Visited an integrator that builds conveyor and shelving lines for small warehouses and sells them complete. They want to put a dual-arm wheeled service robot into those lines, to move totes where people do it now. Volume: about 100 a year.

**The work**
- Totes are 400 by 300 mm and weigh up to 8 kg. There is room for hands only above the rims. They hold at the middles of the two walls that stand 400 mm apart.
- Rims lie between 650 and 1,300 mm above the floor. The tote's middle may be 300 mm ahead of the robot's base.
- Either arm alone should handle a 5 kg object in any position.
- The integrator also fits its own tools, made to ISO 9409-1-31.5-4-M5.

**The site**
- Indoors, dry floors, ramps to 4 degrees, door sills to 8 mm. 1.2 m/s on the level with a tote.
- Base no larger than 700 by 750 mm on the floor. Height while carrying no more than 2,200 mm. Mass no more than 200 kg.
- Three hours on a charge at a mean draw of 400 W. Their docks charge 48 V batteries through two contacts 116 mm apart, 109 mm above the floor.
- People use the same aisles. It must stop for them as a safety function, and keep hold of its load when stopped or without power. Someone may lean on its chest with 250 N; it must not tip.

**Money and our shop**
- They can pay about 48,000 euros each. All special tooling together should stay under 40,000 euros.
- We are a machining and sheet-metal shop. We have no heat-treatment furnace and no moulding presses.

Their own technicians do the service, so batteries and drives must come out without stripping the machine.

**Design reasoning**

**From a 650 mm rim to a 1,300 mm shelf**

The tote sets the posture: two hands pointing straight down, 400 mm apart. To clear a shelf edge I want another 100 mm of lift, so the hands travel 750 mm. Could a fixed torso do it? With the shoulder at mid-height, the wrist has to reach 375 mm up or down, 357 mm forward and 46 mm inward, which is 520 mm from the shoulder. My upper arm and forearm are 256 and 210 mm, 466 together. Longer arms would load the joints more, and those are already the tightest part of this design. So the torso rides on a lift with 900 mm of stroke, and the arms keep one comfortable pose. A telescopic mast would be shorter when down, but needs a second set of rails. The height limit allows a fixed column 1,815 mm high.

The column's spine is an aluminium 6063 extrusion, 166 mm wide, with about 3,450 mm² of metal. Over 1,481 mm it weighs about 14 kg. In steel it would weigh 40. My mass estimate is 157 kg, but a sum over the pieces comes nearer 179, and another 26 kg would break the 200 kg limit. Two size 20 rails stand against shoulders on one milled bed.

For the drive I compare a belt with a ball screw. If a belt breaks, the motor's brake no longer holds the torso. I take a 20 mm screw of 10 mm lead. Its 1.27 N m servo gives 1.27 × 2π / 0.010 = 800 N before losses, and I count on 720. The torso and 5 kg in each hand, about 37.5 kg, ask 370 N. The nut only pushes from below: the carriage rests on its flange, and two springs carry 160 N of the weight. If the torso comes down on something, the nut runs on for up to 15 mm and a switch stops the lift.

Two 12 mm brackets reach through slots in the column's covers to the chest plate. Brushes close the slots.

**Six wheels on an uneven floor**

Two driven wheels near mid-length let the robot turn on the spot, with a caster towards each corner. If all six were rigid, an 8 mm sill under the front casters would lift the driven pair by 8 × 320/540 = 4.7 mm, and it would lose both drive and brakes. So each driven wheel has a swing arm with 15 mm of travel each way. A 450 N gas spring presses it down: 450 × 130/190 = 308 N, plus the unit's own weight, gives about 360 N. The front casters share an axle that rocks 2 degrees each way between rubber springs.

Plain springs would keep pushing while somebody leans on the chest, and help to tip the base. These gas springs lock at rest and without power. An 11.6 kg steel plate under the rear of the deck offsets the torso and its load.

I count 190 kg with a tote. Braking at 1.2 m/s² on the level needs 228 N from wheels that carry 720 N, a friction of 0.32. Down 4 degrees it needs 358 N, or 0.50. Climbing takes 130 N, 5.5 N m a wheel, and the hub servos are rated for 20.

**Fourteen joints in slim arms**

With 5 kg held level, the lever from shoulder hinge to grip is 712 mm: 35 N m from the load alone, about 51 with the arm's weight. At the elbow it is 22 and about 28, at the wrist 12 and about 13. One joint size throughout would save drawings, but would put a 66 mm module where I use 48 mm, at the far end of the arm. I use three frames, rated 60, 30 and 10 N m: two large, two middle and three small in each arm. Seven axes let the elbows move while the hands stay on the tote.

For the reduction I weigh planetary stages against strain wave sets. A tenth of a degree of play at the shoulder would move the grip by 1.2 mm, so I take strain wave, 100:1, with frameless motors. Each joint has a spring-applied brake. Through the gear these hold about 90, 50 and 25 N m, more than the loads above. The shafts are hollow, and a steel tube of 6 mm bore carries the 3.6 mm harness from board to board.

The links are hollow, with walls of about 3 mm along curved necks. A cutter can't get round inside them, so they are investment cast in A356, with bored seats. We have no furnace, so the foundry must deliver them in temper T6. Each link is symmetrical about the plane through its hinge and its length, so six casting patterns serve both arms. The tooling budget decides that.

The gripper's M5 screw has a lead angle of about 3 degrees, so it locks itself. At rated torque each jaw presses with 68 N when nearly shut. Half a tote, 39 N, then needs a friction of 39/136 = 0.29 at the rubber pads.

**Covers without injection moulds**

A hundred sets a year don't pay for injection tools. The torso shells and deck are vacuum formed ABS. The helmet and small recesses are printed nylon. The base's skirt is 2 mm steel and the column's covers are aluminium sheet, laser cut and bent, which is our own trade.

**Power, wiring and the order of building**

A 48 V, 30 Ah battery holds 1,440 Wh, which is 3.6 hours at 400 W. It slides out through the rear hatch, after the hatch's four screws and two of its own. A drag chain inside the column takes power, data and stop lines to the torso. Rails, screw, servos, scanners, camera and controllers are bought.

The base is welded and fitted first, then the load plate, the deck and the finished column. Column covers, rear shell, chest frame, arms and head follow, and the front shell closes last. Joint modules are built on the bench and plugged in on a spare loop of harness. With the cap off, the column's front strip slides up and shows the lift's motor and coupling, but two cross-pieces that join the covers still stand in front of them.

**Against the customer's list**

- Rims at 650 to 1,300 mm: met. The fingertips reach from 565 to 1,465 mm.
- 300 mm ahead of the base: met, 362 mm over the edge strip.
- 8 kg tote: to be tested. The joint ratings cover it, but the reducers and the pads' grip are unproven. In the carrying pose it clears the chest by 30 mm.
- 5 kg in any position: missed at the wrist hinge and the forearm's roll joint. Held level it asks about 13 N m against 10 rated; the peak is 28, so the time is limited. The middle frame would carry it, but the elbow, at 28 of its 30 N m, has little room for the extra weight. Long holds must go on the two joints' brakes, which bear 25; so far the controller only limits the time. The integrator must say how long the arm moves so loaded; if the windings can't stand that, the two joints need the middle frame, and the elbow and the upper arm's roll joint the large one. The elbow's 28 N m, which the upper arm's roll joint can see too, is an estimate too close to 30 to count as met until the arm is weighed.
- Tool pattern: met for screws and dowel, four M5 and a 5 mm pin on a 31.5 mm circle. A tool's centring boss may be only 2 mm high, though, and must be hollow to clear the socket in the flange. For other tools, two turned spacer rings come with each robot. They are 10 mm thick, which covers the 5 mm by which the flange's pressed-in dowel stands out and takes a tool's boss of up to 8 mm; the tool's screws must be 10 mm longer. Each ring has a hollow 2 mm boss of its own to centre it, and its own dowel a quarter turn round. Dock contacts: met in place and spacing, 109 mm above the floor and 116 mm apart.
- Base: met, 614 by 674 mm over the edge strips, of 700 by 750. Height: met, 1,955 mm of 2,200 with the lift up.
- Mass: 157 kg estimated, perhaps 179; to be weighed.
- 1.2 m/s: met in drive speed, 1.5 m/s, but only in the carrying pose with the lift at least 400 mm down. Braking grip is to be tested.
- 4 degree ramps: to be tested, at 0.3 m/s and with the lift 600 mm down when loaded.
- 8 mm sills: to be tested, with a run-up. With the centre of mass over the driven wheels, the front casters bear (1,864 − 720) × 320/540 = 678 N. From rest, 75 mm wheels need 0.78 of that as a push, 530 N, or a friction of 0.74 at the driven wheels, which I don't count on. If the run-up doesn't carry it over, the casters must be larger.
- Three hours: met with a new battery, at 1,200 of its 1,440 Wh; once it has lost a sixth of its capacity it must be replaced.
- Stopping for people: missed as a safety function. The scanners are not safety rated, and the edge strips give 4 mm, which covers creeping at 0.05 m/s only. Safety-rated laser scanners must replace the present ones, with fields that reach the stopping distance beyond a carried tote. They must look out less than 200 mm above the floor, not at about 290 as now, or they miss somebody lying there; that takes larger corner mounts and openings in the skirt, and adds to the price.
- Holding the load without power: arms and lift met by their brakes, the arms' with 90, 50 and 25 N m against 51, 28 and 13, the lift's with 1.5 × 2π / 0.010 = 940 N against 370; the gripper's self-locking is to be tested.
- 250 N on the chest: to be tested; I estimate 330.
- Service access: met for the battery. Missed for the lift's motor, which can't come out until torso and column covers are off. The two cross-pieces in front of it must be screwed on, not welded. The motor also needs room to drop its 30 mm shaft out of its mount and to pass the deck, with the torso propped up: now there are 14 mm below it, and its lowest 37 mm stand behind the deck's edge. That takes openings in the column's foot, the load plate and the deck, and I have yet to work out how the first two still carry the column. Wheel drives and joint modules are to be tested.
- Price and tooling: not costed. Parts, labour and tools must be priced against the 48,000 and 40,000 euros before release. Castings shared by both arms, three joint sizes, formed and printed covers and bought lift parts serve them.

The largest open risk is the reducers. Catalogue sets this flat are rated well below my torques, so they are made to order and a supplier has yet to confirm them.

The model that follows has neither the safety-rated scanners nor the lift motor's way out yet, and both hold up its release. The castings wait for the integrator's answer and for confirmed reducers. The spacer rings aren't drawn yet either, but they can come later.

design.py (build123d, millimetres) builds the pieces and their assembly, and ends with product, the parts list, where each made piece names the folder of its shop programs. Its other words: bodies: what moves as one, the first standing still; joins: how the copies of a body hold; joints: a tree, each at 0 in the pose drawn; stops: copies that meet at the end of a range; loops: pins that close a linkage; couples: gears, screws, belts and cables; rolls: how it runs on the floor; springs: their two ends; cables: drawn only; order: each copy with the way it comes from, and how far; show: about six seconds of the product at work; along: threaded on before the wire is fixed; bends: pressed aside as the other moves; yearly: how many are made in a year; spec: the ratings, loads, sizes and flows of such a product; drives: what moves each axis; tools: tool points with their payload. Part 1 of 5:

FILE: design.py
"""Dual-arm wheeled service robot: differential base, lift column, torso with pan and tilt head, two seven-axis arms with grippers."""

import math
from collections import defaultdict
from functools import cache
from typing import NamedTuple

from build123d import *


UP, DOWN, RIGHT, LEFT, BACK, FRONT = (0, 0, 1), (0, 0, -1), (1, 0, 0), (-1, 0, 0), (0, 1, 0), (0, -1, 0)
SIDES = (1, -1)
PITCH = {2: 0.4, 2.5: 0.45, 3: 0.5, 4: 0.7, 5: 0.8, 6: 1, 8: 1.25, 10: 1.5}  # ISO metric coarse
CLEAR = {2: 2.4, 2.5: 2.9, 3: 3.4, 4: 4.5, 5: 5.5, 6: 6.6, 8: 9, 10: 11}  # ISO 273 medium
SUNK_HEAD = 2.24  # ISO 10642 head, in screw diameters
LEAD_IN = 0.4
EDGE_BREAK = 0.3  # on the cut edges of covers and plates that a hand meets
TIGHT, SNUG = 0.02, 0.01  # interference of a press fit, and of a bearing's ring
BOND = 0.1  # glue line
SLIP = 0.04  # play of a pilot


# ---------------------------------------------------------------- features


class Drilling(NamedTuple):
    """A drilled hole. depth is that of the thread or of the full diameter."""

    at: tuple
    along: tuple
    d: float
    depth: float
    tap: bool = False
    blind: bool = False
    sink: float = 0
    ream: bool = False

    @property
    def drill_d(self):
        return self.d - PITCH[self.d] if self.tap else self.d - 0.2 if self.ream else self.d

    @property
    def drill_depth(self):
        return self.depth + (2 * PITCH[self.d] if self.tap else 0.6 if self.ream else 0)


def tapped(at, along, m, depth, blind=True):
    return Drilling(tuple(at), tuple(along), m, depth, tap=True, blind=blind)


def clearance(at, along, m, depth, sunk=False):
    return Drilling(tuple(at), tuple(along), CLEAR[m], depth, sink=SUNK_HEAD * m * sunk)


def spun(points, plane=Plane.XY):
    """The solid that (radius, height) points sweep about a plane's normal."""
    corners = [plane.from_local_coords((r, 0, z)) for r, z in points]
    return Solid.revolve(Face(Wire.make_polygon(corners)), 360, Axis(plane.origin, plane.z_dir))


def spin(points, plane=Plane.XY, mode=Mode.ADD):
    """Revolves (radius, height) points about a plane's normal."""
    with BuildSketch(Plane(plane.origin, plane.x_dir, -plane.y_dir), mode=Mode.PRIVATE) as half:
        Polygon(*points, align=None)
    revolve(half.sketch, Axis(plane.origin, plane.z_dir), mode=mode)


def ring(bore, outside, z0, z1, plane=Plane.XY, mode=Mode.ADD):
    spin([(bore / 2, z0), (outside / 2, z0), (outside / 2, z1), (bore / 2, z1)], plane, mode)


def block(x, y, z, mode=Mode.ADD):
    """A box between limits; a single number stands for that much to either side."""
    spans = [sorted(v) if isinstance(v, tuple) else (-v, v) for v in (x, y, z)]
    with Locations(tuple((a + b) / 2 for a, b in spans)):
        Box(*(b - a for a, b in spans), mode=mode)


def outline(corners):
    """A sketch through (x, y) or (x, y, fillet radius) corners."""
    area = sum(a[0] * b[1] - a[1] * b[0] for a, b in zip(corners, [*corners[1:], corners[0]]))
    with BuildSketch(mode=Mode.PRIVATE) as sketch:
        Polygon(*[c[:2] for c in corners][:: 1 if area > 0 else -1], align=None)
        for x, y, radius in (c for c in corners if len(c) > 2):
            fillet(sketch.vertices().sort_by_distance((x, y, 0))[0], radius)
    return sketch.sketch


def oblong(x, y, radius):
    """A rounded rectangle between limits, as for block."""
    (x0, x1), (y0, y1) = [sorted(v) if isinstance(v, tuple) else (-v, v) for v in (x, y)]
    return outline([(x0, y0, radius), (x1, y0, radius), (x1, y1, radius), (x0, y1, radius)])


def both_sides(corners):
    """The corners of a right half, followed by those of the left half."""
    return [*corners, *((-c[0], *c[1:]) for c in corners[::-1] if c[0])]


def folded(path, thick):
    """The section of a bent sheet: one face runs through (x, y, radius) corners, and the metal lies to its left."""
    ways = [(Vector(b[:2]) - Vector(a[:2])).normalized() for a, b in zip(path, path[1:])]
    other = []
    for corner, before, after in zip(path, [ways[0], *ways], [*ways, ways[-1]]):
        point = Vector(corner[:2]) + Vector(UP).cross(before + after) * thick / (1 + before.dot(after))
        other.append((point.X, point.Y, *(r - math.copysign(thick, before.cross(after).Z) for r in corner[2:])))
    return outline([*path, *other[::-1]])


def pad(sketch, z0, z1, plane=Plane.XY, mode=Mode.ADD):
    """Extrudes a sketch between two heights above a plane."""
    extrude(plane.offset(z0) * sketch, z1 - z0, dir=plane.z_dir, mode=mode)


def drill(holes):
    tools = []
    for hole in holes:
        r, core = hole.d / 2, hole.drill_d / 2
        mouth = [(hole.sink / 2, 0.2), (hole.sink / 2, 0), (r, r - hole.sink / 2)] if hole.sink else [(r, 0.2)]
        floor = [(0, -hole.depth)]
        if hole.blind:
            pilot = [(core, -hole.depth), (core, -hole.drill_depth)] if core < r else []
            floor = [*pilot, (0, -hole.drill_depth - 0.6 * core)]
        tools.append(spun([(0, 0.2), *mouth, (r, -hole.depth), *floor], Plane(hole.at, z_dir=-Vector(hole.along))))
    add(tools, mode=Mode.SUBTRACT)


def break_edges(sheet, thick, size):
    """Chamfers the edges where a sheet's narrow cut faces meet its two sides. Size 0 leaves it as cut."""
    rims = defaultdict(set)
    for face in sheet.faces():
        narrow = 2 * face.area < thick * sum(edge.length for edge in face.edges())
        rims[narrow].update(face.edges())
    if size:
        chamfer([edge for edge in sheet.edges() if edge in rims[True] and edge in rims[False]], size)


def circle_of(radius, count, start=0.0):
    turns = [math.radians(start + 360 * k / count) for k in range(count)]
    return [(radius * math.cos(t), radius * math.sin(t)) for t in turns]


def discs(d, centres):
    with BuildSketch(mode=Mode.PRIVATE) as sketch:
        with Locations(*centres):
            Circle(d / 2)
    return sketch.sketch


def corners_of(x, y):
    return [(x, y), (-x, y), (-x, -y), (x, -y)]


def row_at(rows, z):
    """The row at z on smooth curves that pass through the given rows and never overshoot them."""
    rates = [[(v - u) / (b[0] - a[0]) for u, v in zip(a, b)] for a, b in zip(rows, rows[1:])]
    blends = ([2 * p * q / (p + q) if p * q > 0 else 0 for p, q in zip(a, b)] for a, b in zip(rates, rates[1:]))
    slopes = [rates[0], *blends, rates[-1]]
    k = max([0, *(k for k, row in enumerate(rows[:-1]) if row[0] <= z)])
    h = rows[k + 1][0] - rows[k][0]
    t = (z - rows[k][0]) / h
    weights = ((1 + 2 * t) * (1 - t) ** 2, t * (1 - t) ** 2 * h, t * t * (3 - 2 * t), t * t * (t - 1) * h)
    return [sum(w * v for w, v in zip(weights, values)) for values in zip(rows[k], slopes[k], rows[k + 1], slopes[k + 1])]


def oval(turn, fullness):
    """A point of the unit superellipse: fullness 2 is a circle, 4 nearly square."""
    c, s = math.cos(turn), math.sin(turn)
    reach = (abs(c) ** fullness + abs(s) ** fullness) ** (-1 / fullness)
    return c * reach, s * reach


def inset(skin, z, turn, wall, steepest=2.6):
    """The point at the same height that lies a wall's thickness under skin(z, turn)."""
    point = skin(z, turn)
    if not wall:
        return point
    normal = (skin(z, turn + 0.01) - skin(z, turn - 0.01)).cross(skin(z + 0.5, turn) - skin(z - 0.5, turn)).normalized()
    level = Vector(normal.X, normal.Y)
    return point - level.normalized() * wall * min(1 / level.length, steepest)


def steps(a, b, count):
    return [a + (b - a) * k / count for k in range(count + 1)]


# ---------------------------------------------------------------- standard parts and bought units

CAP_HEAD = {2: 3.8, 2.5: 4.5, 3: 5.5, 4: 7, 5: 8.5, 6: 10, 8: 13}  # ISO 4762
SHOULDER_SCREW = {6: (5, 9.5, 10, 4.5), 10: (8, 13, 16, 7)}  # ISO 7379: thread, its length, head, its height
TAPPING_D, TAPPING_PILOT = 2.9, 2.2
UNIT_EAR, UNIT_SOCKET = 10, 6
CLINCH_HOLE = 5.4  # for an M4 self-clinching nut


def key_socket(across, top, depth):
    with BuildSketch(mode=Mode.PRIVATE) as socket:
        RegularPolygon(across / 2, 6, major_radius=False)
    pad(socket.sketch, top - depth, top, mode=Mode.SUBTRACT)


def make_screw(kind, m, length):
    """A bought screw, without its thread and its point."""
    r = m / 2
    with BuildPart() as screw:
        if kind == "Cap":
            head = [(r, 0), (CAP_HEAD[m] / 2, 0), (CAP_HEAD[m] / 2, m), (0, m)]
        elif kind == "Countersunk":
            head = [(r, r - SUNK_HEAD * r), (SUNK_HEAD * r, 0), (0, 0)]
        elif kind == "Button":
            head = [(r, 0), (1.9 * r, 0), (1.9 * r, 0.08 * m), (1.7 * r, 0.22 * m), (0.8 * r, 0.55 * m), (0, 0.55 * m)]
        else:
            head = [(r, 0), (1.9 * r, 0), (1.9 * r, 0.48 * m), (1.24 * r, 0.83 * m), (0, 0.83 * m)]
        spin([(0, -length), (r, -length), *head])
        key_socket(0.62 * m, head[-1][1], 0.35 * m)
    return screw.part


def make_dowel(d, length):
    with BuildPart() as pin:
        spin([(0, 0), (0.4 * d, 0), (d / 2, d / 10), (d / 2, length - d / 10), (0.4 * d, length), (0, length)])
    return pin.part


def make_shoulder_screw(d, long):
    """Its shoulder seats on z = 0."""
    m, threaded, head_d, head = SHOULDER_SCREW[d]
    with BuildPart() as screw:
        spin([(0, -threaded), (0.39 * m, -threaded), (m / 2, 0.12 * m - threaded), (m / 2, 0), (d / 2, 0), (d / 2, long), (head_d / 2, long), (head_d / 2, long + head), (0, long + head)])
        key_socket(d / 2, long + head, head / 2)
    return screw.part


def make_hex_spacer(length):
    """M5, with a stud below and a tapped hole above."""
    with BuildPart() as spacer:
        with BuildSketch():
            RegularPolygon(5, 6, major_radius=False)
        extrude(amount=length)
        ring(0, 5, -6, 0)
        ring(0, 5, length - 12, length, mode=Mode.SUBTRACT)
    return spacer.part


def make_clinch_nut():
    with BuildPart() as nut:
        ring(4, CLINCH_HOLE, -2, 0)
        ring(4, 8, -4, -2)
    return nut.part


def unit_ears(size):
    return [(side * (size[0] + UNIT_EAR) / 2, 0) for side in SIDES]


def make_unit(size):
    """A boxed electric unit with two ears and a row of keyed sockets on top."""
    long, wide, high = size
    with BuildPart() as unit:
        pad(oblong(long / 2, wide / 2, 3), 0, high)
        block(long / 2 + UNIT_EAR, 8, (0, 2))
        block(long / 2 - 4, 5, (high, high + UNIT_SOCKET))
        drill([clearance((x, y, 2), DOWN, 4, 2) for x, y in unit_ears(size)])
    return unit.part


# ---------------------------------------------------------------- arm joint modules
# z = 0 is the mouth of the link that holds the module; the output points to +z.

JOINT_RATIO = 100
JOINT_GAP = 0.5  # between two links
HUB_THICK, HUB_RECESS = 8, 5.5
HUB_FACE = JOINT_GAP + HUB_THICK
SEAL_LIP, SPLINE_PILOT, FLEX_BOSS = 2.2, 1.8, 5
FLEX_PILOT_LONG = 3  # the flexspline's pilot is turned in one chucking with the bearing's journal
FLEX_SHIM = 0.1  # diamond coated, friction 0.4: at their lowest preload the flexspline's screws hold 210, 130 and 42 N m
SPLINE_PIN, SPLINE_PIN_PLAY = 2.5, 0.15  # the tie screws hold the circular spline by friction, also at peak torque; two dowels clock it
RACE_SHIM, RACE_FACE = 0.2, 2.5  # a shim under each race of the output bearing is picked so that the reducer clamps the race as it seats
RACE_SEAT = RACE_SHIM - SEAL_LIP
SEAL_CORD, SEAL_SQUEEZE = 2, 0.25  # an O-ring behind the hub's flange
RADIAL_M, RADIAL_AT, RADIAL_SPREAD = 3, 5, 9  # pairs of screws under the bands; twelve hold 120 N m by friction at the shoulder
SHAFT_D, SHAFT_BORE, SHAFT_SEAT = 12, 8, 14.5
SHAFT_FLAT = SHAFT_D / 2 - 0.4  # drives the wave generator and the brake disc
CIRCLIP_THICK, CIRCLIP_GROOVE_D, CIRCLIP_GROOVE_WIDE, CIRCLIP_LAND = 1, 11.5, 1.1, 1  # DIN 471 12 x 1
CIRCLIP_ROOM = 20  # the recess in the wave generator, in which the circlip opens
WAVE_FITTED, WAVE_FREE = 0.7, 1.4  # the washer that preloads the rotor's bearings
ROTOR_BEARING_D, ROTOR_BEARING_W, ROTOR_BEARING_LIP = 21, 5, 18  # bearing 6801-2RS: its seals keep the reducer's grease from the brake
ROTOR_BEARING_BOND = 0.02  # the front one takes the wave generator's thrust both ways; retaining compound for 175 C, cured at 50 C, holds it in its seat
WINDING, STATOR_AT, SHIELD_PILOT, SHIELD_THICK = 2.5, 7, 1.5, 3.5
TUBE_D, TUBE_BORE, TUBE_BUSH_LONG = 7, 6, 5
ENCODER_PROUD, ENCODER_GAP, ENCODER_HEAD = 1, 0.5, 1  # both rings are inductive, so neither disturbs the other
RING_LIP, TUBE_STOP = 0.4, 1  # each ring seats on the end of its shaft, and the centre tube against a lip in the hub
SHAFT_END, SHAFT_MOUTH, SHAFT_MOUTH_DEEP = 0.8, 9.6, 2  # the output ring's hub runs in the rotor shaft's mouth, 0.6 clear all round
HEAD_EARS, EAR_WIDE, EAR_REACH = (55, 165, 270), 5, 16  # the encoder head's ears lie on the floors of three pockets, and fit one way only
BOARD_D, BOARD_BORE, BOARD_BORE_AT, BOARD_THICK = 44, 9, (0, 1.3), 1.6
BOARD_SCREWS = [circle_of(19, 1, turn)[0] for turn in (120, 210, 330)]  # uneven, so that the board fits one way only
BOARD_INLET, BOARD_OUTLET, BOARD_MOTOR, BOARD_BRAKE = (0, -17), (0, 17.6), (18.7, 2), (15.9, 11.5)
PHASE_Y, PHASE_HOLE = (-3.6, 1.7, 7), 1.7  # the holes for the motor's three cores
CLIP_Y, CLIP_AT = 10.5, 3.9  # where the outgoing harness is held on the board, and how high above it
LEAD_D = 2.8  # the leads of motor and brake are soldered into the board from below
SPREADER_BORE, SPREADER_THICK, SPREADER_HIGH, SPREADER_POST = 25, 2.75, 3.5, 5
SOLDER_ROOM = [(16.4, -5.6, 2.2), (25, -5.6), (25, 25), (-6.2, 25), (-6.2, 15.6, 2.2), (10.2, 15.6), (16.4, 8)]  # under the leads' holes
SLIP_RING_D, SLIP_RING_Z, TOOL_SOCKET_D, TOOL_PLUG_D = 5.9, (-16, -2), 8, 5
FLANGE_D, FLANGE_PIN = 54, 5
FLANGE_SCREWS, FLANGE_PIN_AT = circle_of(31.5 / 2, 4, 45), (31.5 / 2, 0)  # ISO 9409-1-31.5-4-M5


class Frame(NamedTuple):
    """One frame size of joint module."""

    name: str
    d: float  # seat in the link
    roller: tuple  # crossed-roller bearing: bore, outside, width
    gear: int  # strain wave size: pitch diameter in tenths of an inch
    gear_long: float
    stator: tuple  # outside, air gap diameter, stack
    brake_long: float
    count: int  # screws in the output's circle; the radial and the tie screws are twice as many
    tie: tuple  # thread, radius, length of the screws that clamp the stack
    flex: tuple  # the same for the flexspline, and their number
    pilot: float  # the flexspline's bore
    out: tuple  # thread, radius, length of the driven link's screws
    recess: float
    torque: tuple  # rated, peak, N m
    brake: float  # N m
    lead: float  # the motor's three cores: 1.5, 1 or 0.5 mm2
    rows: int = 1  # crossed-roller bearings side by side

    body_d = property(lambda f: f.d - 0.8)
    pitch_d = property(lambda f: round(f.gear * 2.54, 1))
    spigot_d = property(lambda f: math.ceil(f.pitch_d) + 1)
    label = property(lambda f: f.name + " twin" * (f.rows > 1))
    seal_bore = property(lambda f: f.recess + 5)
    floor = property(lambda f: HUB_FACE - HUB_RECESS - (f.rows - 1) / 2)
    roller_end = property(lambda f: -SEAL_LIP - f.rows * f.roller[2])
    ring_end = property(lambda f: f.roller_end - SPLINE_PILOT)
    gear_end = property(lambda f: f.ring_end - f.gear_long)
    stack_top = property(lambda f: f.gear_end - STATOR_AT)
    stack_end = property(lambda f: f.stack_top - f.stator[2])
    housing_end = property(lambda f: f.stack_end - WINDING - 0.5 - SHIELD_PILOT)
    shield_end = property(lambda f: f.housing_end - SHIELD_THICK)
    rear_bearing = property(lambda f: f.shield_end + 1 + WAVE_FITTED)
    brake_end = property(lambda f: f.shield_end - f.brake_long)
    board_at = property(lambda f: f.brake_end - SPREADER_HIGH)
    tie_head = property(lambda f: f.ring_end + 2 * f.tie[0] - f.tie[2])
    lead_hole = property(lambda f: f.lead + 0.6)
    lead_r = property(lambda f: min((f.stator[0] - f.lead_hole) / 2 - 0.9, 19.5))
    ties = property(lambda f: circle_of(f.tie[1], 2 * f.count, 90))
    shaft_top = property(lambda f: f.roller_end - FLEX_BOSS - 0.8)
    flats = property(lambda f: ((f.brake_end, f.shield_end - 0.4), (f.gear_end + 1, f.shaft_top)))
    groove = property(lambda f: (f.shaft_top - CIRCLIP_LAND - CIRCLIP_GROOVE_WIDE, f.shaft_top - CIRCLIP_LAND))
    spline_pins = property(lambda f: circle_of((f.d + f.roller[1]) / 4, 2, 90 + 180 / f.count - 2 * RADIAL_SPREAD))
    flex_screws = property(lambda f: circle_of(f.flex[1], f.flex[3], 90))
    out_screws = property(lambda f: circle_of(f.out[1], f.count, 180 / f.count + 90))


LARGE = Frame("large", 66, (30, 55, 10), 20, 15, (54, 34, 20), 9, 6, (3, 29.8, 60), (4, 12, 20, 10), 16, (4, 26.5, 12), 32, (60, 107), 0.9, 4.4)
MIDDLE = Frame("middle", 56, (25, 41, 8), 17, 13, (45, 28, 16), 8, 6, (2.5, 25, 50), (4, 9.5, 18, 8), 11, (3, 22.5, 12), 27, (30, 70), 0.5, 3.6)
SMALL = Frame("small", 48, (20, 36, 8), 14, 11, (38, 22, 10), 7, 4, (2.5, 21.3, 45), (3, 7, 18, 6), 9, (3, 18, 12), 20, (10, 28), 0.25, LEAD_D)
FRAMES = (LARGE, MIDDLE, SMALL)
# The upper arm's roll joint has a matched pair of bearings, good for 92 N m of tilt: 2.4 times what 5 kg held level ask, 1.3 times the elbow's peak.
TWIN = MIDDLE._replace(rows=2, flex=(*MIDDLE.flex[:2], 25, MIDDLE.flex[3]))


def radial(frame, radius, z, in_hub=False):
    """Mouth and direction of each screw in a circle that points at the axis: in a hub a pair between each two that lie along it, in a bearing ring a pair astride every second one."""
    start = 90 if in_hub else 90 + 180 / frame.count
    return [((x * radius, y * radius, z), (-x, -y, 0)) for side in SIDES for x, y in circle_of(1, frame.count, start + side * RADIAL_SPREAD)]


def hub_profile(frame, outside):
    r, journal, recess, c = outside / 2, (frame.roller[0] + SNUG) / 2, frame.recess / 2, LEAD_IN
    floor, end, bore, land = frame.floor, frame.roller_end, (TUBE_D + 0.05) / 2, frame.seal_bore / 2 + SEAL_SQUEEZE
    pilot, tip, lip = (frame.pilot - SNUG) / 2, end - FLEX_PILOT_LONG, TUBE_BORE / 2
    return [(lip, floor), (recess, floor), (recess, HUB_FACE - c), (recess + c, HUB_FACE),
            (r - c, HUB_FACE), (r, HUB_FACE - c), (r, JOINT_GAP), (land, JOINT_GAP), (land, RACE_SEAT + c), (land - c, RACE_SEAT),
            (journal, RACE_SEAT), (journal, end + c), (journal - c, end), (pilot, end), (pilot, tip + 0.3), (pilot - 0.3, tip),
            (bore + 0.3, tip), (bore, tip + 0.3), (bore, floor - TUBE_STOP), (lip, floor - TUBE_STOP)]


def flex_holes(frame):
    return [Drilling((x, y, frame.floor), DOWN, frame.flex[0] + 0.3, frame.floor - frame.roller_end) for x, y in frame.flex_screws]


def output_hub_holes(frame):
    return [*flex_holes(frame),
            *(tapped((x, y, HUB_FACE), DOWN, frame.out[0], HUB_THICK, blind=False) for x, y in frame.out_screws),
            *(tapped(at, way, RADIAL_M, 6.5) for at, way in radial(frame, frame.d / 2, RADIAL_AT, True))]


def make_output_hub(frame):
    with BuildPart() as hub:
        spin(hub_profile(frame, frame.d - SLIP))
        drill(output_hub_holes(frame))
    return hub.part


def tool_flange_holes():
    return [*flex_holes(SMALL), *(tapped((x, y, HUB_FACE), DOWN, 5, HUB_THICK, blind=False) for x, y in FLANGE_SCREWS),
            Drilling((*FLANGE_PIN_AT, HUB_FACE), DOWN, FLANGE_PIN - TIGHT, 5, blind=True, ream=True)]


def make_tool_flange():
    with BuildPart() as flange:
        spin(hub_profile(SMALL, FLANGE_D))
        drill(tool_flange_holes())
    return flange.part


def bearing_ring_profile(frame):
    r, seat, end, c = (frame.d - SLIP) / 2, (frame.roller[1] - SNUG) / 2, frame.ring_end, 0.3
    gland = frame.seal_bore / 2 + SEAL_CORD
    return [(gland + c, 0), (r, 0), (r, end + c), (r - c, end), (seat + c, end), (seat, end + c), (seat, RACE_SEAT), (seat - 1.5, RACE_SEAT),
            (seat - 1.5, RACE_SEAT + c), (gland, RACE_SEAT + c), (gland, -c)]


def bearing_ring_holes(frame):
    wall = (frame.d - frame.roller[1]) / 2 + 0.2
    return [*(tapped((x, y, frame.ring_end), UP, frame.tie[0], 2 * frame.tie[0] + 1) for x, y in frame.ties),
            *(Drilling((x, y, frame.ring_end), UP, SPLINE_PIN - TIGHT, 4.5, blind=True, ream=True) for x, y in frame.spline_pins),
            *(tapped(at, way, RADIAL_M, wall, blind=False) for at, way in radial(frame, frame.d / 2, -RADIAL_AT))]


def make_bearing_ring(frame):
    with BuildPart() as housing:
        spin(bearing_ring_profile(frame))
        drill(bearing_ring_holes(frame))
    return housing.part


def tie_holes(frame, top, end):
    return [Drilling((x, y, end), UP, frame.tie[0] + 0.3, top - end) for x, y in frame.ties]


def motor_housing_profile(frame):
    r, spigot, bore, seat = frame.body_d / 2, (frame.spigot_d - SLIP) / 2, frame.stator[0] / 2, (ROTOR_BEARING_D + ROTOR_BEARING_BOND) / 2
    top, end, c = frame.gear_end, frame.housing_end, 0.3
    return [(ROTOR_BEARING_LIP / 2, top + 1), (spigot - c, top + 1), (spigot, top + 1 - c), (spigot, top), (r, top), (r, end),
            (bore + c, end), (bore, end + c), (bore, frame.stack_top), (bore - 0.8, frame.stack_top), (bore - 0.8, top - 4),
            (seat + c, top - 4), (seat, top - 4 + c), (seat, top), (ROTOR_BEARING_LIP / 2, top)]


def make_motor_housing(frame):
    with BuildPart() as housing:
        spin(motor_housing_profile(frame))
        drill(tie_holes(frame, frame.gear_end, frame.housing_end))
    return housing.part


def end_shield_profile(frame):
    r, pilot, seat = frame.body_d / 2, (frame.stator[0] - SLIP) / 2, (ROTOR_BEARING_D + SNUG) / 2
    face, top, end, c = frame.housing_end, frame.housing_end + SHIELD_PILOT, frame.shield_end, 0.3
    return [(seat + c, top), (pilot - c, top), (pilot, top - c), (pilot, face), (r, face), (r, end),
            (ROTOR_BEARING_LIP / 2, end), (ROTOR_BEARING_LIP / 2, end + 1), (seat, end + 1), (seat, top - c)]


def lead_hole(frame, top, end):
    return Drilling((-frame.lead_r, BOARD_MOTOR[1], end), UP, frame.lead_hole, top - end)


def end_shield_holes(frame):
    return [*tie_holes(frame, frame.housing_end, frame.shield_end), lead_hole(frame, frame.housing_end + SHIELD_PILOT, frame.shield_end)]


def make_end_shield(frame):
    with BuildPart() as shield:
        spin(end_shield_profile(frame))
        drill(end_shield_holes(frame))
    return shield.part


def rotor_shaft_profile(frame):
    r, seat, bore, c = (SHAFT_D + SNUG) / 2, (SHAFT_SEAT - SLIP) / 2, SHAFT_BORE / 2, LEAD_IN
    top, end = frame.shaft_top, frame.brake_end + SHAFT_END
    front, rear = frame.gear_end - ROTOR_BEARING_W, frame.rear_bearing + ROTOR_BEARING_W
    return [(bore, top), (r - c, top), (r, top - c), (r, front), (seat, front), (seat, rear), (r, rear), (r, end + c), (r - c, end),
            (SHAFT_MOUTH / 2, end), (SHAFT_MOUTH / 2, end + SHAFT_MOUTH_DEEP), (bore, end + SHAFT_MOUTH_DEEP)]


def make_rotor_shaft(frame):
    with BuildPart() as shaft:
        spin(rotor_shaft_profile(frame))
        ring(CIRCLIP_GROOVE_D, SHAFT_SEAT, *frame.groove, mode=Mode.SUBTRACT)
        for flat in frame.flats:
            block((SHAFT_FLAT, SHAFT_D), SHAFT_D, flat, Mode.SUBTRACT)
    return shaft.part


def centre_tube_ends(frame):
    return frame.brake_end - ENCODER_PROUD + RING_LIP, frame.floor - TUBE_STOP


def make_centre_tube(frame):
    """Guards the harness, and brings the output's angle back to the board."""
    with BuildPart() as tube:
        ring(TUBE_BORE, TUBE_D, *centre_tube_ends(frame))
    return tube.part


def make_tube_guard():
    """Covers the end of a centre tube."""
    shank, bore = TUBE_BORE / 2 + 0.04, TUBE_BORE / 2 - 0.5
    with BuildPart() as guard:
        spin([(bore, -4), (shank - 0.2, -4), (shank, -3.5), (shank, 0), (TUBE_D / 2 - 0.1, 0), (TUBE_D / 2 - 0.1, LEAD_IN), (bore + LEAD_IN, LEAD_IN), (bore, 0)])
    return guard.part


def make_tool_socket():
    floor, top, spigot = SMALL.floor, HUB_FACE - 0.1, (TUBE_BORE - SLIP) / 2
    with BuildPart() as socket:
        spin([(0, floor - 0.9), (spigot, floor - 0.9), (spigot, floor), (TOOL_SOCKET_D / 2, floor), (TOOL_SOCKET_D / 2, top),
              (TOOL_PLUG_D / 2 + LEAD_IN, top), (TOOL_PLUG_D / 2, top - LEAD_IN), (TOOL_PLUG_D / 2, floor + 1), (0, floor + 1)])
    return socket.part


def make_ring(bore, outside, z0, z1):
    """A bought part that is a plain ring."""
    with BuildPart() as part:
        ring(bore, outside, z0, z1)
    return part.part


def make_roller_inner(frame):
    bore, outside, _ = frame.roller
    return make_ring(bore, (bore + outside) / 2 - 0.05, frame.roller_end, -SEAL_LIP)


def make_roller_outer(frame):
    bore, outside, _ = frame.roller
    return make_ring((bore + outside) / 2 + 0.05, outside, frame.roller_end, -SEAL_LIP)


def make_output_seal(frame):
    """A bought O-ring; its cord has an eight-sided section."""
    with BuildPart() as seal:
        with BuildSketch(Plane.XZ), Locations(((frame.seal_bore + SEAL_CORD) / 2, 0)):
            RegularPolygon(SEAL_CORD / 2, 8)
        revolve(axis=Axis.Z)
    return seal.part


def make_circular_spline(frame):
    r, pilot, teeth, top, end = frame.body_d / 2, (frame.roller[1] - SLIP) / 2, frame.pitch_d / 2 + 0.05, frame.ring_end, frame.gear_end
    with BuildPart() as spline:
        spin([(pilot - 2, frame.roller_end), (pilot, frame.roller_end), (pilot, top), (r, top), (r, end), (frame.spigot_d / 2, end),
              (frame.spigot_d / 2, end + 1.2), (teeth, end + 1.2), (teeth, top - 1.5), (pilot - 2, top - 1.5)])
        drill([*tie_holes(frame, top, end), *(Drilling((x, y, top), DOWN, SPLINE_PIN + SPLINE_PIN_PLAY, 4.5) for x, y in frame.spline_pins)])
    return spline.part


def flexspline_holes(frame):
    return [tapped((x, y, frame.roller_end - FLEX_SHIM), DOWN, frame.flex[0], FLEX_BOSS - FLEX_SHIM, blind=False) for x, y in frame.flex_screws]


def make_flexspline(frame):
    boss, r, top, end = frame.roller[0] / 2 + 2.5, frame.pitch_d / 2, frame.roller_end, frame.gear_end + 1.5
    with BuildPart() as cup:
        spin([(frame.pilot / 2, top - FLEX_SHIM), (boss, top - FLEX_SHIM), (boss, top - 4), (r, top - 4), (r, end), (r - 0.6, end),
              (r - 0.6, top - FLEX_BOSS), (frame.pilot / 2, top - FLEX_BOSS)])
        drill(flexspline_holes(frame))
    return cup.part


def make_friction_shim(frame):
    with BuildPart() as shim:
        ring(frame.pilot + 0.2, frame.roller[0] + 5, frame.roller_end - FLEX_SHIM, frame.roller_end)
        drill([Drilling((x, y, frame.roller_end), DOWN, frame.flex[0] + 0.3, 1) for x, y in frame.flex_screws])
    return shim.part


def keyed_hub(outside, z0, z1):
    ring(SHAFT_D, outside, z0, z1)
    block((SHAFT_FLAT + SNUG, SHAFT_D / 2 + 1), 3, (z0, z1))


def make_wave_generator(frame):
    """Its hub stands on the front rotor bearing's inner ring, and a circlip holds both against the shaft's shoulder."""
    with BuildPart() as cam:
        keyed_hub(frame.pitch_d - 1.3, frame.gear_end + 1.5, frame.shaft_top)
        ring(SHAFT_D, SHAFT_SEAT, frame.gear_end, frame.groove[0])
        ring(0, CIRCLIP_ROOM, frame.groove[0], frame.shaft_top, mode=Mode.SUBTRACT)
    return cam.part


def make_circlip():
    """DIN 471 12 x 1 as it sits in its groove, with its gap at the shaft's flat."""
    eyes = [(7.2, side * 2.4) for side in SIDES]
    with BuildPart() as clip:
        pad(discs(14.3, [(-0.4, 0)]) + discs(3.3, eyes), 0, CIRCLIP_THICK)
        pad(discs(CIRCLIP_GROOVE_D, [(0, 0)]) + discs(1.7, eyes), 0, CIRCLIP_THICK, mode=Mode.SUBTRACT)
        block((0, SHAFT_D), 0.8, (0, CIRCLIP_THICK), Mode.SUBTRACT)
    return clip.part


def make_stator(frame):
    outside, gap, _ = frame.stator
    with BuildPart() as stator:
        ring(gap + 0.4, outside - SLIP, frame.stack_end, frame.stack_top)
        ring(gap + 2, outside - 3, frame.stack_end - WINDING, frame.stack_top + WINDING)
    return stator.part


def make_magnet_rotor(frame):
    return make_ring(SHAFT_SEAT, frame.stator[1] - 0.4, frame.stack_end, frame.stack_top)


def brake_holes(frame):
    return [tapped((-x, y, frame.brake_end), UP, 2, 4, blind=False) for x, y in BOARD_SCREWS]


def make_brake_body(frame):
    top, end = frame.shield_end, frame.brake_end
    with BuildPart() as brake:
        ring(ROTOR_BEARING_LIP, frame.body_d, end, top)
        ring(0, SPREADER_BORE, end, end + 2.8, mode=Mode.SUBTRACT)
        ring(0, 2 * frame.lead_r - frame.lead_hole - 1.1, top - 2.6, top - 1, mode=Mode.SUBTRACT)
        (near, far), half = sorted((frame.lead_r, BOARD_MOTOR[0])), frame.lead_hole / 2
        pad(Pos(0, BOARD_MOTOR[1]) * oblong((half - near, -half - far), half, 1.5), end, top, mode=Mode.SUBTRACT)
        drill([*tie_holes(frame, top, end), *brake_holes(frame)])
        drill([Drilling((x, y, end), UP, 2 * frame.tie[0] + 0.4, frame.tie_head - end) for x, y in frame.ties])
    return brake.part


def make_brake_disc(frame):
    with BuildPart() as disc:
        keyed_hub(17, frame.flats[0][1] - 4, frame.flats[0][1])
        ring(17, 2 * frame.lead_r - frame.lead_hole - 2.1, frame.shield_end - 2.4, frame.shield_end - 1.2)
    return disc.part


def make_motor_encoder_ring():
    seat, lip = (SHAFT_D + SLIP) / 2, SHAFT_END - RING_LIP
    with BuildPart() as target:
        spin([(seat, 2.4), (12, 2.4), (12, -ENCODER_PROUD), (9, -ENCODER_PROUD), (9, lip), (SHAFT_MOUTH / 2, lip), (SHAFT_MOUTH / 2, SHAFT_END), (seat, SHAFT_END)])
    return target.part


def make_output_encoder_ring():
    seat, bore, hub, face = (TUBE_D + SLIP) / 2, TUBE_BORE / 2 + 0.05, SHAFT_MOUTH / 2 - 0.6, -ENCODER_PROUD
    with BuildPart() as target:
        spin([(bore, face), (8, face), (8, -0.2), (hub, -0.2), (hub, 2.2), (seat, 2.2), (seat, face + RING_LIP), (bore, face + RING_LIP)])
    return target.part


def head_ears(wide):
    with BuildSketch(mode=Mode.PRIVATE) as ears:
        for turn in HEAD_EARS:
            add(Rot(0, 0, turn) * oblong((SHAFT_BORE, EAR_REACH - (EAR_WIDE - wide) / 2), wide / 2, wide / 2 - 0.3))
    return ears.sketch


def make_encoder_head():
    """Reads both rings; the drive board plugs on to its back."""
    face = ENCODER_PROUD + ENCODER_GAP
    with BuildPart() as head:
        ring(SHAFT_BORE, SPREADER_BORE - 0.3, face, face + ENCODER_HEAD)
        pad(head_ears(EAR_WIDE - 0.06), face, face + ENCODER_HEAD)
    return head.part


def heat_spreader_holes():
    return [clearance((x, y, SPREADER_HIGH), DOWN, 2, SPREADER_HIGH) for x, y in BOARD_SCREWS]


def make_heat_spreader():
    """Carries the drive board on three posts and leads the bridge's heat into the brake's body."""
    with BuildPart() as spreader:
        ring(SPREADER_BORE, BOARD_D, 0, SPREADER_THICK)
        pad(outline(SOLDER_ROOM), 0, SPREADER_THICK, mode=Mode.SUBTRACT)
        pad(head_ears(EAR_WIDE), ENCODER_PROUD + ENCODER_GAP, SPREADER_THICK, mode=Mode.SUBTRACT)
        with BuildSketch():
            with Locations(*BOARD_SCREWS):
                Circle(SPREADER_POST / 2)
        extrude(amount=SPREADER_HIGH)
        drill(heat_spreader_holes())
    return spreader.part


def make_thermal_pad():
    with BuildPart() as gap_pad:
        ring(SPREADER_BORE, BOARD_D, SPREADER_THICK, SPREADER_HIGH)
        pad(outline(SOLDER_ROOM), 0, SPREADER_HIGH, mode=Mode.SUBTRACT)
        pad(discs(SPREADER_POST + 0.1, BOARD_SCREWS), 0, SPREADER_HIGH, mode=Mode.SUBTRACT)
    return gap_pad.part


def make_drive_board():
    with BuildPart() as board:
        ring(0, BOARD_D, 0, BOARD_THICK)
        drill([Drilling((*BOARD_BORE_AT, 0), UP, BOARD_BORE, BOARD_THICK), *(Drilling((x, y, 0), UP, 2.2, BOARD_THICK) for x, y in BOARD_SCREWS),
               *(Drilling((BOARD_MOTOR[0], y, 0), UP, PHASE_HOLE, BOARD_THICK) for y in PHASE_Y)])
    return board.part


# ---------------------------------------------------------------- arm links
# A link's origin is its hinge, which lies along y with the cap toward +y; the arm runs along +z.

UPPER_ARM, FOREARM = 256, 210
LINK_WALL = 3
BAND_WIDE, BAND_THICK, BAND_GROOVE = 6.8, 0.8, 0.5  # wide enough to cover the screws' heads
COLLAR = 8.5  # from a link's mouth to the far side of its band
DISC_PLATE, CAP_THICK, CAP_SEAT = 5, 1.2, 1.7  # the disc under its screws' heads; between them it runs up to the cap's seat
CAP_PILOT, CAP_BEAD = 1.5, 0.8  # each cap's pilot slips in; its chamfer leaves room for a bead of sealant
PRY_WIDE, PRY_DEEP = 6, 1  # a notch under each cap's rim
HARNESS_D, HARNESS_AT, CHANNEL_HALF, PLUG_HALF = 3.6, 2.3, 3.5, 8
LOOP_HALF = 14  # 80 mm of spare harness lie in each link, so that a module is plugged in before it enters its seat
HINGE = Plane((0, 0, 0), x_dir=LEFT, z_dir=BACK)
SHOULDER_D, ARM_BASE_LONG, ARM_FLANGE_D, ARM_FLANGE_THICK, ARM_SPIGOT_D = 78, 92, 102, 10, 72
ARM_BOLTS = circle_of(44.5, 6)


class Knuckle(NamedTuple):
    """A hinge with the link that carries its drive and the link that it swings."""

    name: str
    frames: tuple  # of the roll joint before, the hinge, the roll joint after
    barrel_d: float
    half: float  # half of the length along the hinge
    before: float  # from the hinge to the mouth of the roll joint before
    after: float  # and to that of the roll joint after
    carrier: tuple  # rows: z, half width, y from, y to, fullness toward -y and toward +y
    swinger: tuple

    frame = property(lambda k: k.frames[1])
    mouth = property(lambda k: k.half - CAP_THICK - k.frame.out[0] - 0.3 - DISC_PLATE - HUB_FACE)
    root_d = property(lambda k: 2 * k.carrier[0][1])
    tube_d = property(lambda k: 2 * k.swinger[-1][1])


SHOULDER = Knuckle(
    "shoulder", (LARGE, LARGE, TWIN), 73, 53, 90, 154,
    ((-82, 39, -39, 39, 2, 2), (-72, 34.5, -42, 32, 2.1, 1.9), (-58, 31.5, -47.5, 16, 2.6, 1.8), (-44, 31, -51.5, 3, 3.4, 2),
     (-28, 32.5, -52.4, -2, 4.4, 2.6), (0, 35.8, -52.4, -2, 4.6, 3)),
    ((0, 35, 26, 51, 2.5, 3.6), (20, 33, 21, 51, 2.5, 3.6), (37, 30, 14.5, 50.3, 2.2, 3.2), (50, 28.7, 3, 48, 1.9, 2.7),
     (63, 29.8, -17, 44, 1.85, 2.3), (77, 32.8, -31.8, 39, 2.05, 2), (98, 33.5, -33.5, 34.2, 2, 2), (116, 33.5, -33.5, 33.5, 2, 2), (146, 33.5, -33.5, 33.5, 2, 2)))
ELBOW = Knuckle(
    "elbow", (TWIN, MIDDLE, SMALL), 62, 48, UPPER_ARM - SHOULDER.after, 127,
    ((-94, 33.5, -33.5, 33.5, 2, 2), (-82, 32, -35.5, 29, 2.05, 1.95), (-66, 28.5, -41, 11, 2.4, 1.8), (-48, 27, -46, -5, 3.2, 1.9),
     (-28, 28, -47.4, -9, 4.4, 2.6), (0, 30.4, -47.4, -9, 4.6, 3)),
    ((0, 29.7, 23, 46, 2.5, 3.6), (18, 28, 18, 46, 2.5, 3.6), (33, 25.5, 11, 45.3, 2.2, 3.2), (46, 24.5, -2, 41.5, 1.9, 2.6),
     (58, 26, -19, 36.5, 1.9, 2.2), (70, 28.3, -28, 32, 2, 2), (86, 28.5, -28.5, 29, 2, 2), (100, 28.5, -28.5, 28.5, 2, 2), (119, 28.5, -28.5, 28.5, 2, 2)))
WRIST = Knuckle(
    "wrist", (SMALL, SMALL, SMALL), 54, 43.5, FOREARM - ELBOW.after, 108,
    ((-75, 28.5, -28.5, 28.5, 2, 2), (-66, 27.3, -30.5, 25, 2.05, 1.95), (-53, 24, -36.5, 9, 2.4, 1.8), (-39, 22.5, -41.5, -8, 3.2, 1.9),
     (-24, 23.7, -42.9, -11, 4.4, 2.6), (0, 26.4, -42.9, -11, 4.6, 3)),
    ((0, 25.7, 20, 41.5, 2.5, 3.6), (14, 24.5, 16, 41.5, 2.5, 3.6), (26, 23, 4, 41.3, 2.2, 3.2), (35, 23.8, -14, 39.5, 2, 2.6),
     (44, 26.3, -25.5, 36, 2, 2.2), (54, 27.5, -27.5, 31.5, 2, 2), (70, 27.5, -27.5, 28.2, 2, 2), (84, 27.5, -27.5, 27.5, 2, 2), (100, 27.5, -27.5, 27.5, 2, 2)))
KNUCKLES = (SHOULDER, ELBOW, WRIST)


def neck(rows, z0, z1, wall=0.0):
    """A link's flowing body between two heights, or with a wall the room inside it."""

    def skin(z, turn):
        _, half, y0, y1, *fullness = row_at(rows, z)
        x, y = oval(turn, fullness[math.sin(turn) > 0])
        return Vector(half * x, (y0 + y1) / 2 + (y1 - y0) / 2 * y, z)

    turns = steps(0.4, 0.4 + 2 * math.pi, 32)[:-1]
    curves = [Edge.make_spline([inset(skin, z, t, wall) for t in turns], periodic=True, parameters=list(range(33))) for z in steps(z0, z1, round((z1 - z0) / 7))]
    return Solid.make_loft([Wire([curve]) for curve in curves])


def collar(d, mouth, way):
    """(radius, height) points of a link's end with the groove for its band; way points out of the mouth."""
    r, floor, lip = d / 2, d / 2 - BAND_GROOVE, mouth - way * (2 * RADIAL_AT - COLLAR)
    return [(floor, lip), (r, lip), (r, mouth)]


def module_seat(frame, mouth):
    """The bore for a joint module: a seat for its bearing ring, slightly narrower behind it."""
    r, seat, end = frame.d / 2, mouth + frame.ring_end - 0.1, mouth + frame.brake_end - 1
    return [(0, mouth + 2), (r + LEAD_IN, mouth + 2), (r + LEAD_IN, mouth), (r, mouth - LEAD_IN), (r, seat), (r - 0.2, seat), (r - 0.2, end), (0, end)]


def hub_seat(frame, mouth):
    r, lip = frame.d / 2, mouth + JOINT_GAP
    return [(0, lip - 2), (r + LEAD_IN, lip - 2), (r + LEAD_IN, lip), (r, lip + LEAD_IN), (r, mouth + HUB_FACE), (0, mouth + HUB_FACE)]


def carrier_skin(k, stock=0.0):
    """The outside of the link that holds a hinge's drive; stock stands on its two machined ends."""
    r, root, groove = k.barrel_d / 2, -k.before, k.barrel_d / 2 - BAND_GROOVE
    with BuildPart() as skin:
        spin([(0, -k.half), (r, -k.half), (r, k.mouth - COLLAR), (groove, k.mouth - COLLAR), *collar(k.barrel_d, k.mouth, 1)[:2], (r, k.mouth + stock), (0, k.mouth + stock)], HINGE)
        fillet(skin.edges().filter_by(GeomType.CIRCLE).sort_by(Axis.Y)[0], 4)
        add(neck(k.carrier, root + COLLAR, 0))
        lip, floor = root + JOINT_GAP - stock, k.root_d / 2 - BAND_GROOVE
        spin([(0, root + COLLAR), (floor, root + COLLAR), *collar(k.root_d, root, -1)[:2], (k.root_d / 2, lip), (0, lip)])
    return skin.part


def carrier_core(k, prints=2.0):
    r, root, floor = k.frame.d / 2 - 1, -k.before, 2.5 - k.half
    with BuildPart() as core:
        spin([(0, floor), (r - 1, floor), (r, floor + 1), (r, k.mouth + prints), (0, k.mouth + prints)], HINGE)
        add(neck(k.carrier, root + COLLAR - 1.5, -12, LINK_WALL))
        ring(k.frames[0].d - 6, 2 * k.root_d, root, root + HUB_FACE + 3, mode=Mode.SUBTRACT)
        ring(0, k.frames[0].d - 2, root - prints, root + HUB_FACE - 0.8)
    return core.part


def band_holes(frame, d, z, plane=Plane.XY, in_hub=False):
    """Countersunk holes in the floor of a band's groove."""
    floor, place = d / 2 - BAND_GROOVE, plane.from_local_coords
    return [clearance(place(at), place(way), RADIAL_M, floor - frame.d / 2 + 0.3, sunk=True) for at, way in radial(frame, floor, z, in_hub)]


def carrier_holes(k):
    return [*band_holes(k.frames[0], k.root_d, RADIAL_AT - k.before, in_hub=True), *band_holes(k.frame, k.barrel_d, k.mouth - RADIAL_AT, HINGE)]


def make_carrier_link(k):
    with BuildPart() as link:
        add(carrier_skin(k))
        add(carrier_core(k), mode=Mode.SUBTRACT)
        spin(module_seat(k.frame, k.mouth), HINGE, Mode.SUBTRACT)
        spin(hub_seat(k.frames[0], -k.before), mode=Mode.SUBTRACT)
        drill(carrier_holes(k))
    return link.part


def swinger_skin(k, stock=0.0):
    """The outside of the link that a hinge swings, and that holds the next roll joint."""
    lip, floor = k.mouth + JOINT_GAP - stock, k.tube_d / 2 - BAND_GROOVE
    with BuildPart() as skin:
        add(neck(k.swinger, 0, k.after - COLLAR))
        ring(0, k.barrel_d + 2, -k.half, lip, HINGE, Mode.SUBTRACT)
        ring(0, k.barrel_d, lip, k.half - CAP_THICK + stock, HINGE)
        spin([(0, k.after - COLLAR), (floor, k.after - COLLAR), *collar(k.tube_d, k.after, 1)[:2], (k.tube_d / 2, k.after + stock), (0, k.after + stock)])
    return skin.part


def cap_seat_d(k):
    return k.barrel_d - 8


def swinger_core(k, prints=2.0):
    face, module = k.mouth + HUB_FACE, k.frames[2]
    board = k.after + module.board_at - BOARD_THICK
    with BuildPart() as core:
        add(neck(k.swinger, k.barrel_d / 2 - 4, board + 14, LINK_WALL))
        ring(0, k.barrel_d + 7, -k.half, k.half, HINGE, Mode.SUBTRACT)
        ring(0, module.d - 2, board - 1, k.after + prints)
        ring(0, k.frame.d - 2, k.mouth - prints, face - 0.8, HINGE)
        ring(0, k.frame.recess, face - 1, k.half, HINGE)
        ring(0, cap_seat_d(k) - 2, k.half - CAP_THICK - CAP_SEAT + 0.8, k.half + prints, HINGE)
        edge, roof = k.barrel_d / 2, face + 2 * HARNESS_AT + 0.3  # the harness leaves by a groove over the hub, which widens for its plug
        for half, start in ((CHANNEL_HALF, 0), (PLUG_HALF, edge - 8)):
            pad(outline([(face - 2, start), (roof, start), (roof, edge - 4), (face + 1, edge + 7), (face - 7, edge + 7), (face - 2, edge - 4)]), -half, half, Plane.YZ)
    return core.part


def disc_holes(k):
    top = k.mouth + HUB_FACE + DISC_PLATE
    return [clearance(HINGE.from_local_coords((x, y, top)), FRONT, k.frame.out[0], DISC_PLATE) for x, y in k.frame.out_screws]


def swinger_holes(k):
    return band_holes(k.frames[2], k.tube_d, k.after - RADIAL_AT)

def make_swinger_link(k):
    rim = k.half - CAP_THICK
    with BuildPart() as link:
        add(swinger_skin(k))
        add(swinger_core(k), mode=Mode.SUBTRACT)
        spin(hub_seat(k.frame, k.mouth), HINGE, Mode.SUBTRACT)
        ring(0, cap_seat_d(k), rim - CAP_SEAT, k.half, HINGE, Mode.SUBTRACT)
        pad(discs(2 * k.frame.out[0], k.frame.out_screws), k.mouth + HUB_FACE + DISC_PLATE, k.half, HINGE, Mode.SUBTRACT)
        block(PRY_WIDE / 2, (rim - PRY_DEEP, k.half), (-k.barrel_d, 0), Mode.SUBTRACT)
        spin(module_seat(k.frames[2], k.after), mode=Mode.SUBTRACT)
        drill([*disc_holes(k), *swinger_holes(k)])
    return link.part


def hinge_cap_profile(k):
    r, pilot = k.barrel_d / 2 - 1.5, (cap_seat_d(k) - BOND) / 2
    return [(0, CAP_THICK), (r - 0.8, CAP_THICK), (r, 0.4), (r, 0), (pilot, 0), (pilot, CAP_BEAD - CAP_PILOT), (pilot - CAP_BEAD, -CAP_PILOT),
            (pilot - 1.5, -CAP_PILOT), (pilot - 1.5, 0), (0, 0)]


def make_hinge_cap(k):
    with BuildPart() as cap:
        spin(hinge_cap_profile(k))
    return cap.part


def make_harness_grommet(at, high):
    """Holds the harness at this height above a hinge's hub or a drive board."""
    with BuildPart() as grommet:
        pad(oblong(CHANNEL_HALF - 0.4, (0, high), 0.5) - discs(HARNESS_D, [(0, at)]), 0, 5)
    return grommet.part


def make_joint_band(d):
    """Covers a circle of screws in the groove of a link of diameter d."""
    with BuildPart() as band:
        ring(d - 2 * BAND_GROOVE, d + 2 * (BAND_THICK - BAND_GROOVE), -BAND_WIDE / 2, BAND_WIDE / 2)
    return band.part


def arm_base_profile():
    r, floor, end, spigot = SHOULDER_D / 2, SHOULDER_D / 2 - BAND_GROOVE, -ARM_BASE_LONG, (ARM_SPIGOT_D - 0.1) / 2
    bore = module_seat(LARGE, 0)[2:6]
    return [(r, 0), *collar(SHOULDER_D, 0, 1)[1::-1], (floor, -COLLAR), (r, -COLLAR), (r, end + ARM_FLANGE_THICK), (ARM_FLANGE_D / 2, end + ARM_FLANGE_THICK),
            (ARM_FLANGE_D / 2, end), (spigot, end), (spigot, end - 2.5), (spigot - 0.5, end - 3), (bore[-1][0], end - 3), *bore[::-1]]


def arm_base_holes():
    return [*band_holes(LARGE, SHOULDER_D, -RADIAL_AT), *(tapped((x, y, -ARM_BASE_LONG), UP, 6, ARM_FLANGE_THICK, blind=False) for x, y in ARM_BOLTS)]


def make_arm_base():
    with BuildPart() as base:
        spin(arm_base_profile())
        drill(arm_base_holes())
    return base.part


# ---------------------------------------------------------------- gripper
# Origin: the middle of the tool flange's face. The jaws open along x.

GRIP_HALF, GRIP_DEEP, FOOT_PLATE, FOOT_HIGH = 21, 19, 2.5, 10
GRIP_BODY = both_sides([(GRIP_HALF, FOOT_PLATE), (GRIP_HALF, 57, 12), (33, 68, 8), (43, 69, 3), (43, 83, 5), (0, 97.5, 100)])
INNER_PIVOT, OUTER_PIVOT = (28, 78), (38.5, 76)
PIVOT_STEP = (OUTER_PIVOT[0] - INNER_PIVOT[0], OUTER_PIVOT[1] - INNER_PIVOT[1])
LINK_LONG, LINK_WIDE, LINK_THICK, LINK_EYE, PIN_D, PIN_RUN = 42, 4.5, 4, 6.4, 2.5, 2.55
LINK_LEAN, LINK_OPEN = 15, 30  # degrees outward: as it stands, and at the full 90 mm
LEVER_LONG, LEVER_DROP = 16, 12
TONGUE_HALF, FINGER_HALF, FINGER_LONG, PAD_THICK = 4, 8, 28, 1
LINK_Y = TONGUE_HALF + 0.1
LINK_ROOM = LINK_Y + LINK_THICK + 0.2
GRIP_ROOM, GRIP_RELIEF = 16.5, 0.2  # half of the foot's square spigot and of the motor's room; the lid stands off the shell there, so both squeeze the spigot
GRIP_DRIVER_Z, GRIP_MOTOR_D, GRIP_MOTOR_Z = (10.5, 15), 32, (16.5, 33.5)
GRIP_GEAR_D, GRIP_FLANGE_HALF, GRIP_FLANGE_Z = 22, 14, (46.5, 51.5)  # the gear's flange lies in a slot and takes the torque
SPINDLE_M, SPINDLE_TOP, THRUST, THRUST_Z = 5, 86.5, (6, 12, 4.5), 54.4  # thrust bearing F6-12M: bore, outside, height
NUT_HALF = 5
GRIP_SCREWS = [(side * x, z) for x, z in ((4, 7), (16, 42)) for side in SIDES]
GRIP_PIVOTS = [(side * x, z) for x, z in (INNER_PIVOT, OUTER_PIVOT) for side in SIDES]
LINK_SHUT = math.degrees(math.asin((LINK_EYE / 2 + PAD_THICK - INNER_PIVOT[0]) / LINK_LONG))
LEVER_PIN = (-LEVER_LONG * math.cos(math.radians(LEVER_DROP)), -LEVER_LONG * math.sin(math.radians(LEVER_DROP)))


def nut_height(lean):
    return INNER_PIVOT[1] + LEVER_LONG * math.sin(math.radians(lean - LEVER_DROP))


def gripper_foot_holes():
    return [*(clearance((x, y, FOOT_HIGH), DOWN, 5, FOOT_HIGH) for x, y in FLANGE_SCREWS), Drilling((0, 0, FOOT_HIGH), DOWN, TOOL_SOCKET_D + 0.5, FOOT_HIGH + 2),
            Drilling((*FLANGE_PIN_AT, 0), UP, FLANGE_PIN + 0.05, 5.5, blind=True, ream=True),
            *(tapped((x, side * GRIP_ROOM, z), (0, -side, 0), 3, 8.5) for x, z in GRIP_SCREWS[:2] for side in SIDES)]


def make_gripper_foot():
    """Mates with ISO 9409-1-31.5-4-M5. The closed gripper is plugged on over its spigot down to the plate, and two screws clamp each half to it."""
    with BuildPart() as foot:
        pad(oblong(GRIP_HALF, GRIP_DEEP, 1), 0, FOOT_PLATE)
        ring(0, SMALL.recess - 0.08, -2, 0)
        pad(oblong(GRIP_ROOM - SLIP, GRIP_ROOM, 1), FOOT_PLATE, FOOT_HIGH)
        pad(discs(9, FLANGE_SCREWS), FOOT_HIGH - 5.2, FOOT_HIGH, mode=Mode.SUBTRACT)
        drill(gripper_foot_holes())
    return foot.part


def gripper_shell_holes(threaded):
    pins = [Drilling((x, -LINK_ROOM, z), FRONT, PIN_D - TIGHT if threaded else PIN_RUN, 4, blind=True, ream=True) for x, z in GRIP_PIVOTS]
    feet = [clearance((x, -GRIP_DEEP, z), BACK, 3, GRIP_DEEP - GRIP_ROOM, sunk=True) for x, z in GRIP_SCREWS[:2]]
    if threaded:
        return [*pins, *feet, *(tapped((x, 0, z), FRONT, 3, 8) for x, z in GRIP_SCREWS[2:])]
    return [*pins, *feet, *(clearance((x, -GRIP_DEEP, z), BACK, 3, GRIP_DEEP, sunk=True) for x, z in GRIP_SCREWS[2:])]


def make_gripper_shell(threaded):
    """One half of the body, pocketed from the middle plane; the other half's screws go into the threaded one."""
    floor, palm = round(nut_height(LINK_SHUT) - NUT_HALF, 2), round(nut_height(LINK_OPEN) + NUT_HALF, 2)  # the nut's two stops
    (low, high), gear, roof, seat = GRIP_FLANGE_Z, GRIP_GEAR_D / 2, GRIP_MOTOR_Z[1] + 2, THRUST_Z + THRUST[2]
    room = [(8, floor, 2.2), (21, floor, 3), (31, 71, 3), (50, 72), (50, 100), (13, 100), (13, palm + 1.5), (8, palm, 2.2)]
    with BuildPart() as shell:
        pad(outline(GRIP_BODY), 0, GRIP_DEEP, Plane.XZ)
        pad(oblong(GRIP_ROOM, (-FOOT_HIGH, roof), 2.2), 0, GRIP_ROOM, Plane.XZ, Mode.SUBTRACT)
        pad(oblong(FLANGE_PIN_AT[0] + 3, FOOT_HIGH - 2, 2.2), 0, 3, Plane.XZ, Mode.SUBTRACT)  # clears the flange's dowel
        block(gear + 0.5, (-gear, 0), (roof - 1, low + 1), Mode.SUBTRACT)
        pad(oblong(GRIP_FLANGE_HALF + 0.05, (low - 0.05, high + 0.05), 2.2), 0, gear, Plane.XZ, Mode.SUBTRACT)
        pad(oblong(THRUST[1] / 2 + 2.5, (low, seat), 2.2), 0, THRUST[1] / 2 + 0.1, Plane.XZ, Mode.SUBTRACT)
        block(THRUST[0] / 2 + 0.3, (-THRUST[0] / 2 - 0.3, 0), (high, palm), Mode.SUBTRACT)
        if not threaded:
            block(GRIP_HALF, (-GRIP_RELIEF, 0), (0, roof - 3), Mode.SUBTRACT)
        block(12, (-LINK_Y, 0), (floor, palm), Mode.SUBTRACT)
        for side in SIDES:
            pad(outline([(side * c[0], *c[1:]) for c in room]), 0, LINK_ROOM, Plane.XZ, Mode.SUBTRACT)
        drill(gripper_shell_holes(threaded))
    return shell.part


def make_gripper_motor():
    """A flat motor, 17 long, and one planetary stage, 18 long with its flange."""
    with BuildPart() as motor:
        ring(0, GRIP_MOTOR_D, *GRIP_MOTOR_Z)
        ring(0, GRIP_GEAR_D - 0.2, GRIP_MOTOR_Z[1], GRIP_FLANGE_Z[0])
        pad(oblong(GRIP_FLANGE_HALF, GRIP_FLANGE_Z, 2.2), 0.05 - GRIP_GEAR_D / 2, GRIP_GEAR_D / 2 - 0.05, Plane.XZ)
        ring(0, THRUST[0] + 0.1, GRIP_FLANGE_Z[1] - 8, GRIP_FLANGE_Z[1], mode=Mode.SUBTRACT)
    return motor.part


def make_gripper_driver():
    with BuildPart() as driver:
        pad(oblong(15, (BOND - GRIP_ROOM, 12), 1), *GRIP_DRIVER_Z)
    return driver.part


def make_tool_plug():
    """Stands on the driver, and reaches through the foot into the tool flange's socket."""
    with BuildPart() as plug:
        spin([(0, -4), (TOOL_PLUG_D / 2 - LEAD_IN, -4), (TOOL_PLUG_D / 2 - 0.05, -3.5), (TOOL_PLUG_D / 2 - 0.05, 0.2), (3.5, 0.2), (3.5, GRIP_DRIVER_Z[0]), (0, GRIP_DRIVER_Z[0])])
    return plug.part


def spindle_thread():
    return THRUST_Z + THRUST[2], SPINDLE_TOP


def make_gripper_spindle():
    """The gear's output shaft. The grip pulls its collar against the thrust bearing, which seats in the shell."""
    with BuildPart() as spindle:
        ring(0, THRUST[0] - SLIP, GRIP_FLANGE_Z[1] - 7.9, spindle_thread()[0])
        ring(0, THRUST[1] - 1, THRUST_Z - 2.5, THRUST_Z)
        ring(0, SPINDLE_M, *spindle_thread())
    return spindle.part


def gripper_nut_holes():
    return [tapped((0, 0, NUT_HALF), DOWN, SPINDLE_M, 2 * NUT_HALF, blind=False)]


def make_gripper_nut():
    """A crosshead whose two slots drive the pins of the inner links' levers."""
    with BuildPart() as nut:
        pad(oblong(18.8, NUT_HALF, 1), -TONGUE_HALF, TONGUE_HALF, Plane.XZ)
        with BuildSketch(Plane.XZ):
            with Locations((20, 0), (-20, 0)):
                SlotCenterToCenter(17, PIN_D + 0.1)
        extrude(amount=TONGUE_HALF, both=True, mode=Mode.SUBTRACT)
        drill(gripper_nut_holes())
    return nut.part


def link_eyes(lever):
    return [(0, LINK_LONG), *([LEVER_PIN] if lever else [])]


def finger_link_holes(lever):
    return [Drilling((x, 0, z), BACK, PIN_D - TIGHT if z else PIN_RUN, LINK_THICK, ream=True) for x, z in [(0, 0), *link_eyes(lever)]]


def make_finger_link(lever):
    with BuildPart() as link:
        with BuildSketch(Plane.XZ):
            for x, z in link_eyes(lever):
                SlotCenterPoint((x / 2, z / 2), (x, z), LINK_WIDE)
            with Locations((0, 0), *link_eyes(lever)):
                Circle(LINK_EYE / 2)
        extrude(amount=-LINK_THICK)
        drill(finger_link_holes(lever))
    return link.part


def finger_holes():
    return [Drilling((x, -TONGUE_HALF, z), BACK, PIN_RUN, 2 * TONGUE_HALF, ream=True) for x, z in ((0, 0), PIVOT_STEP)]
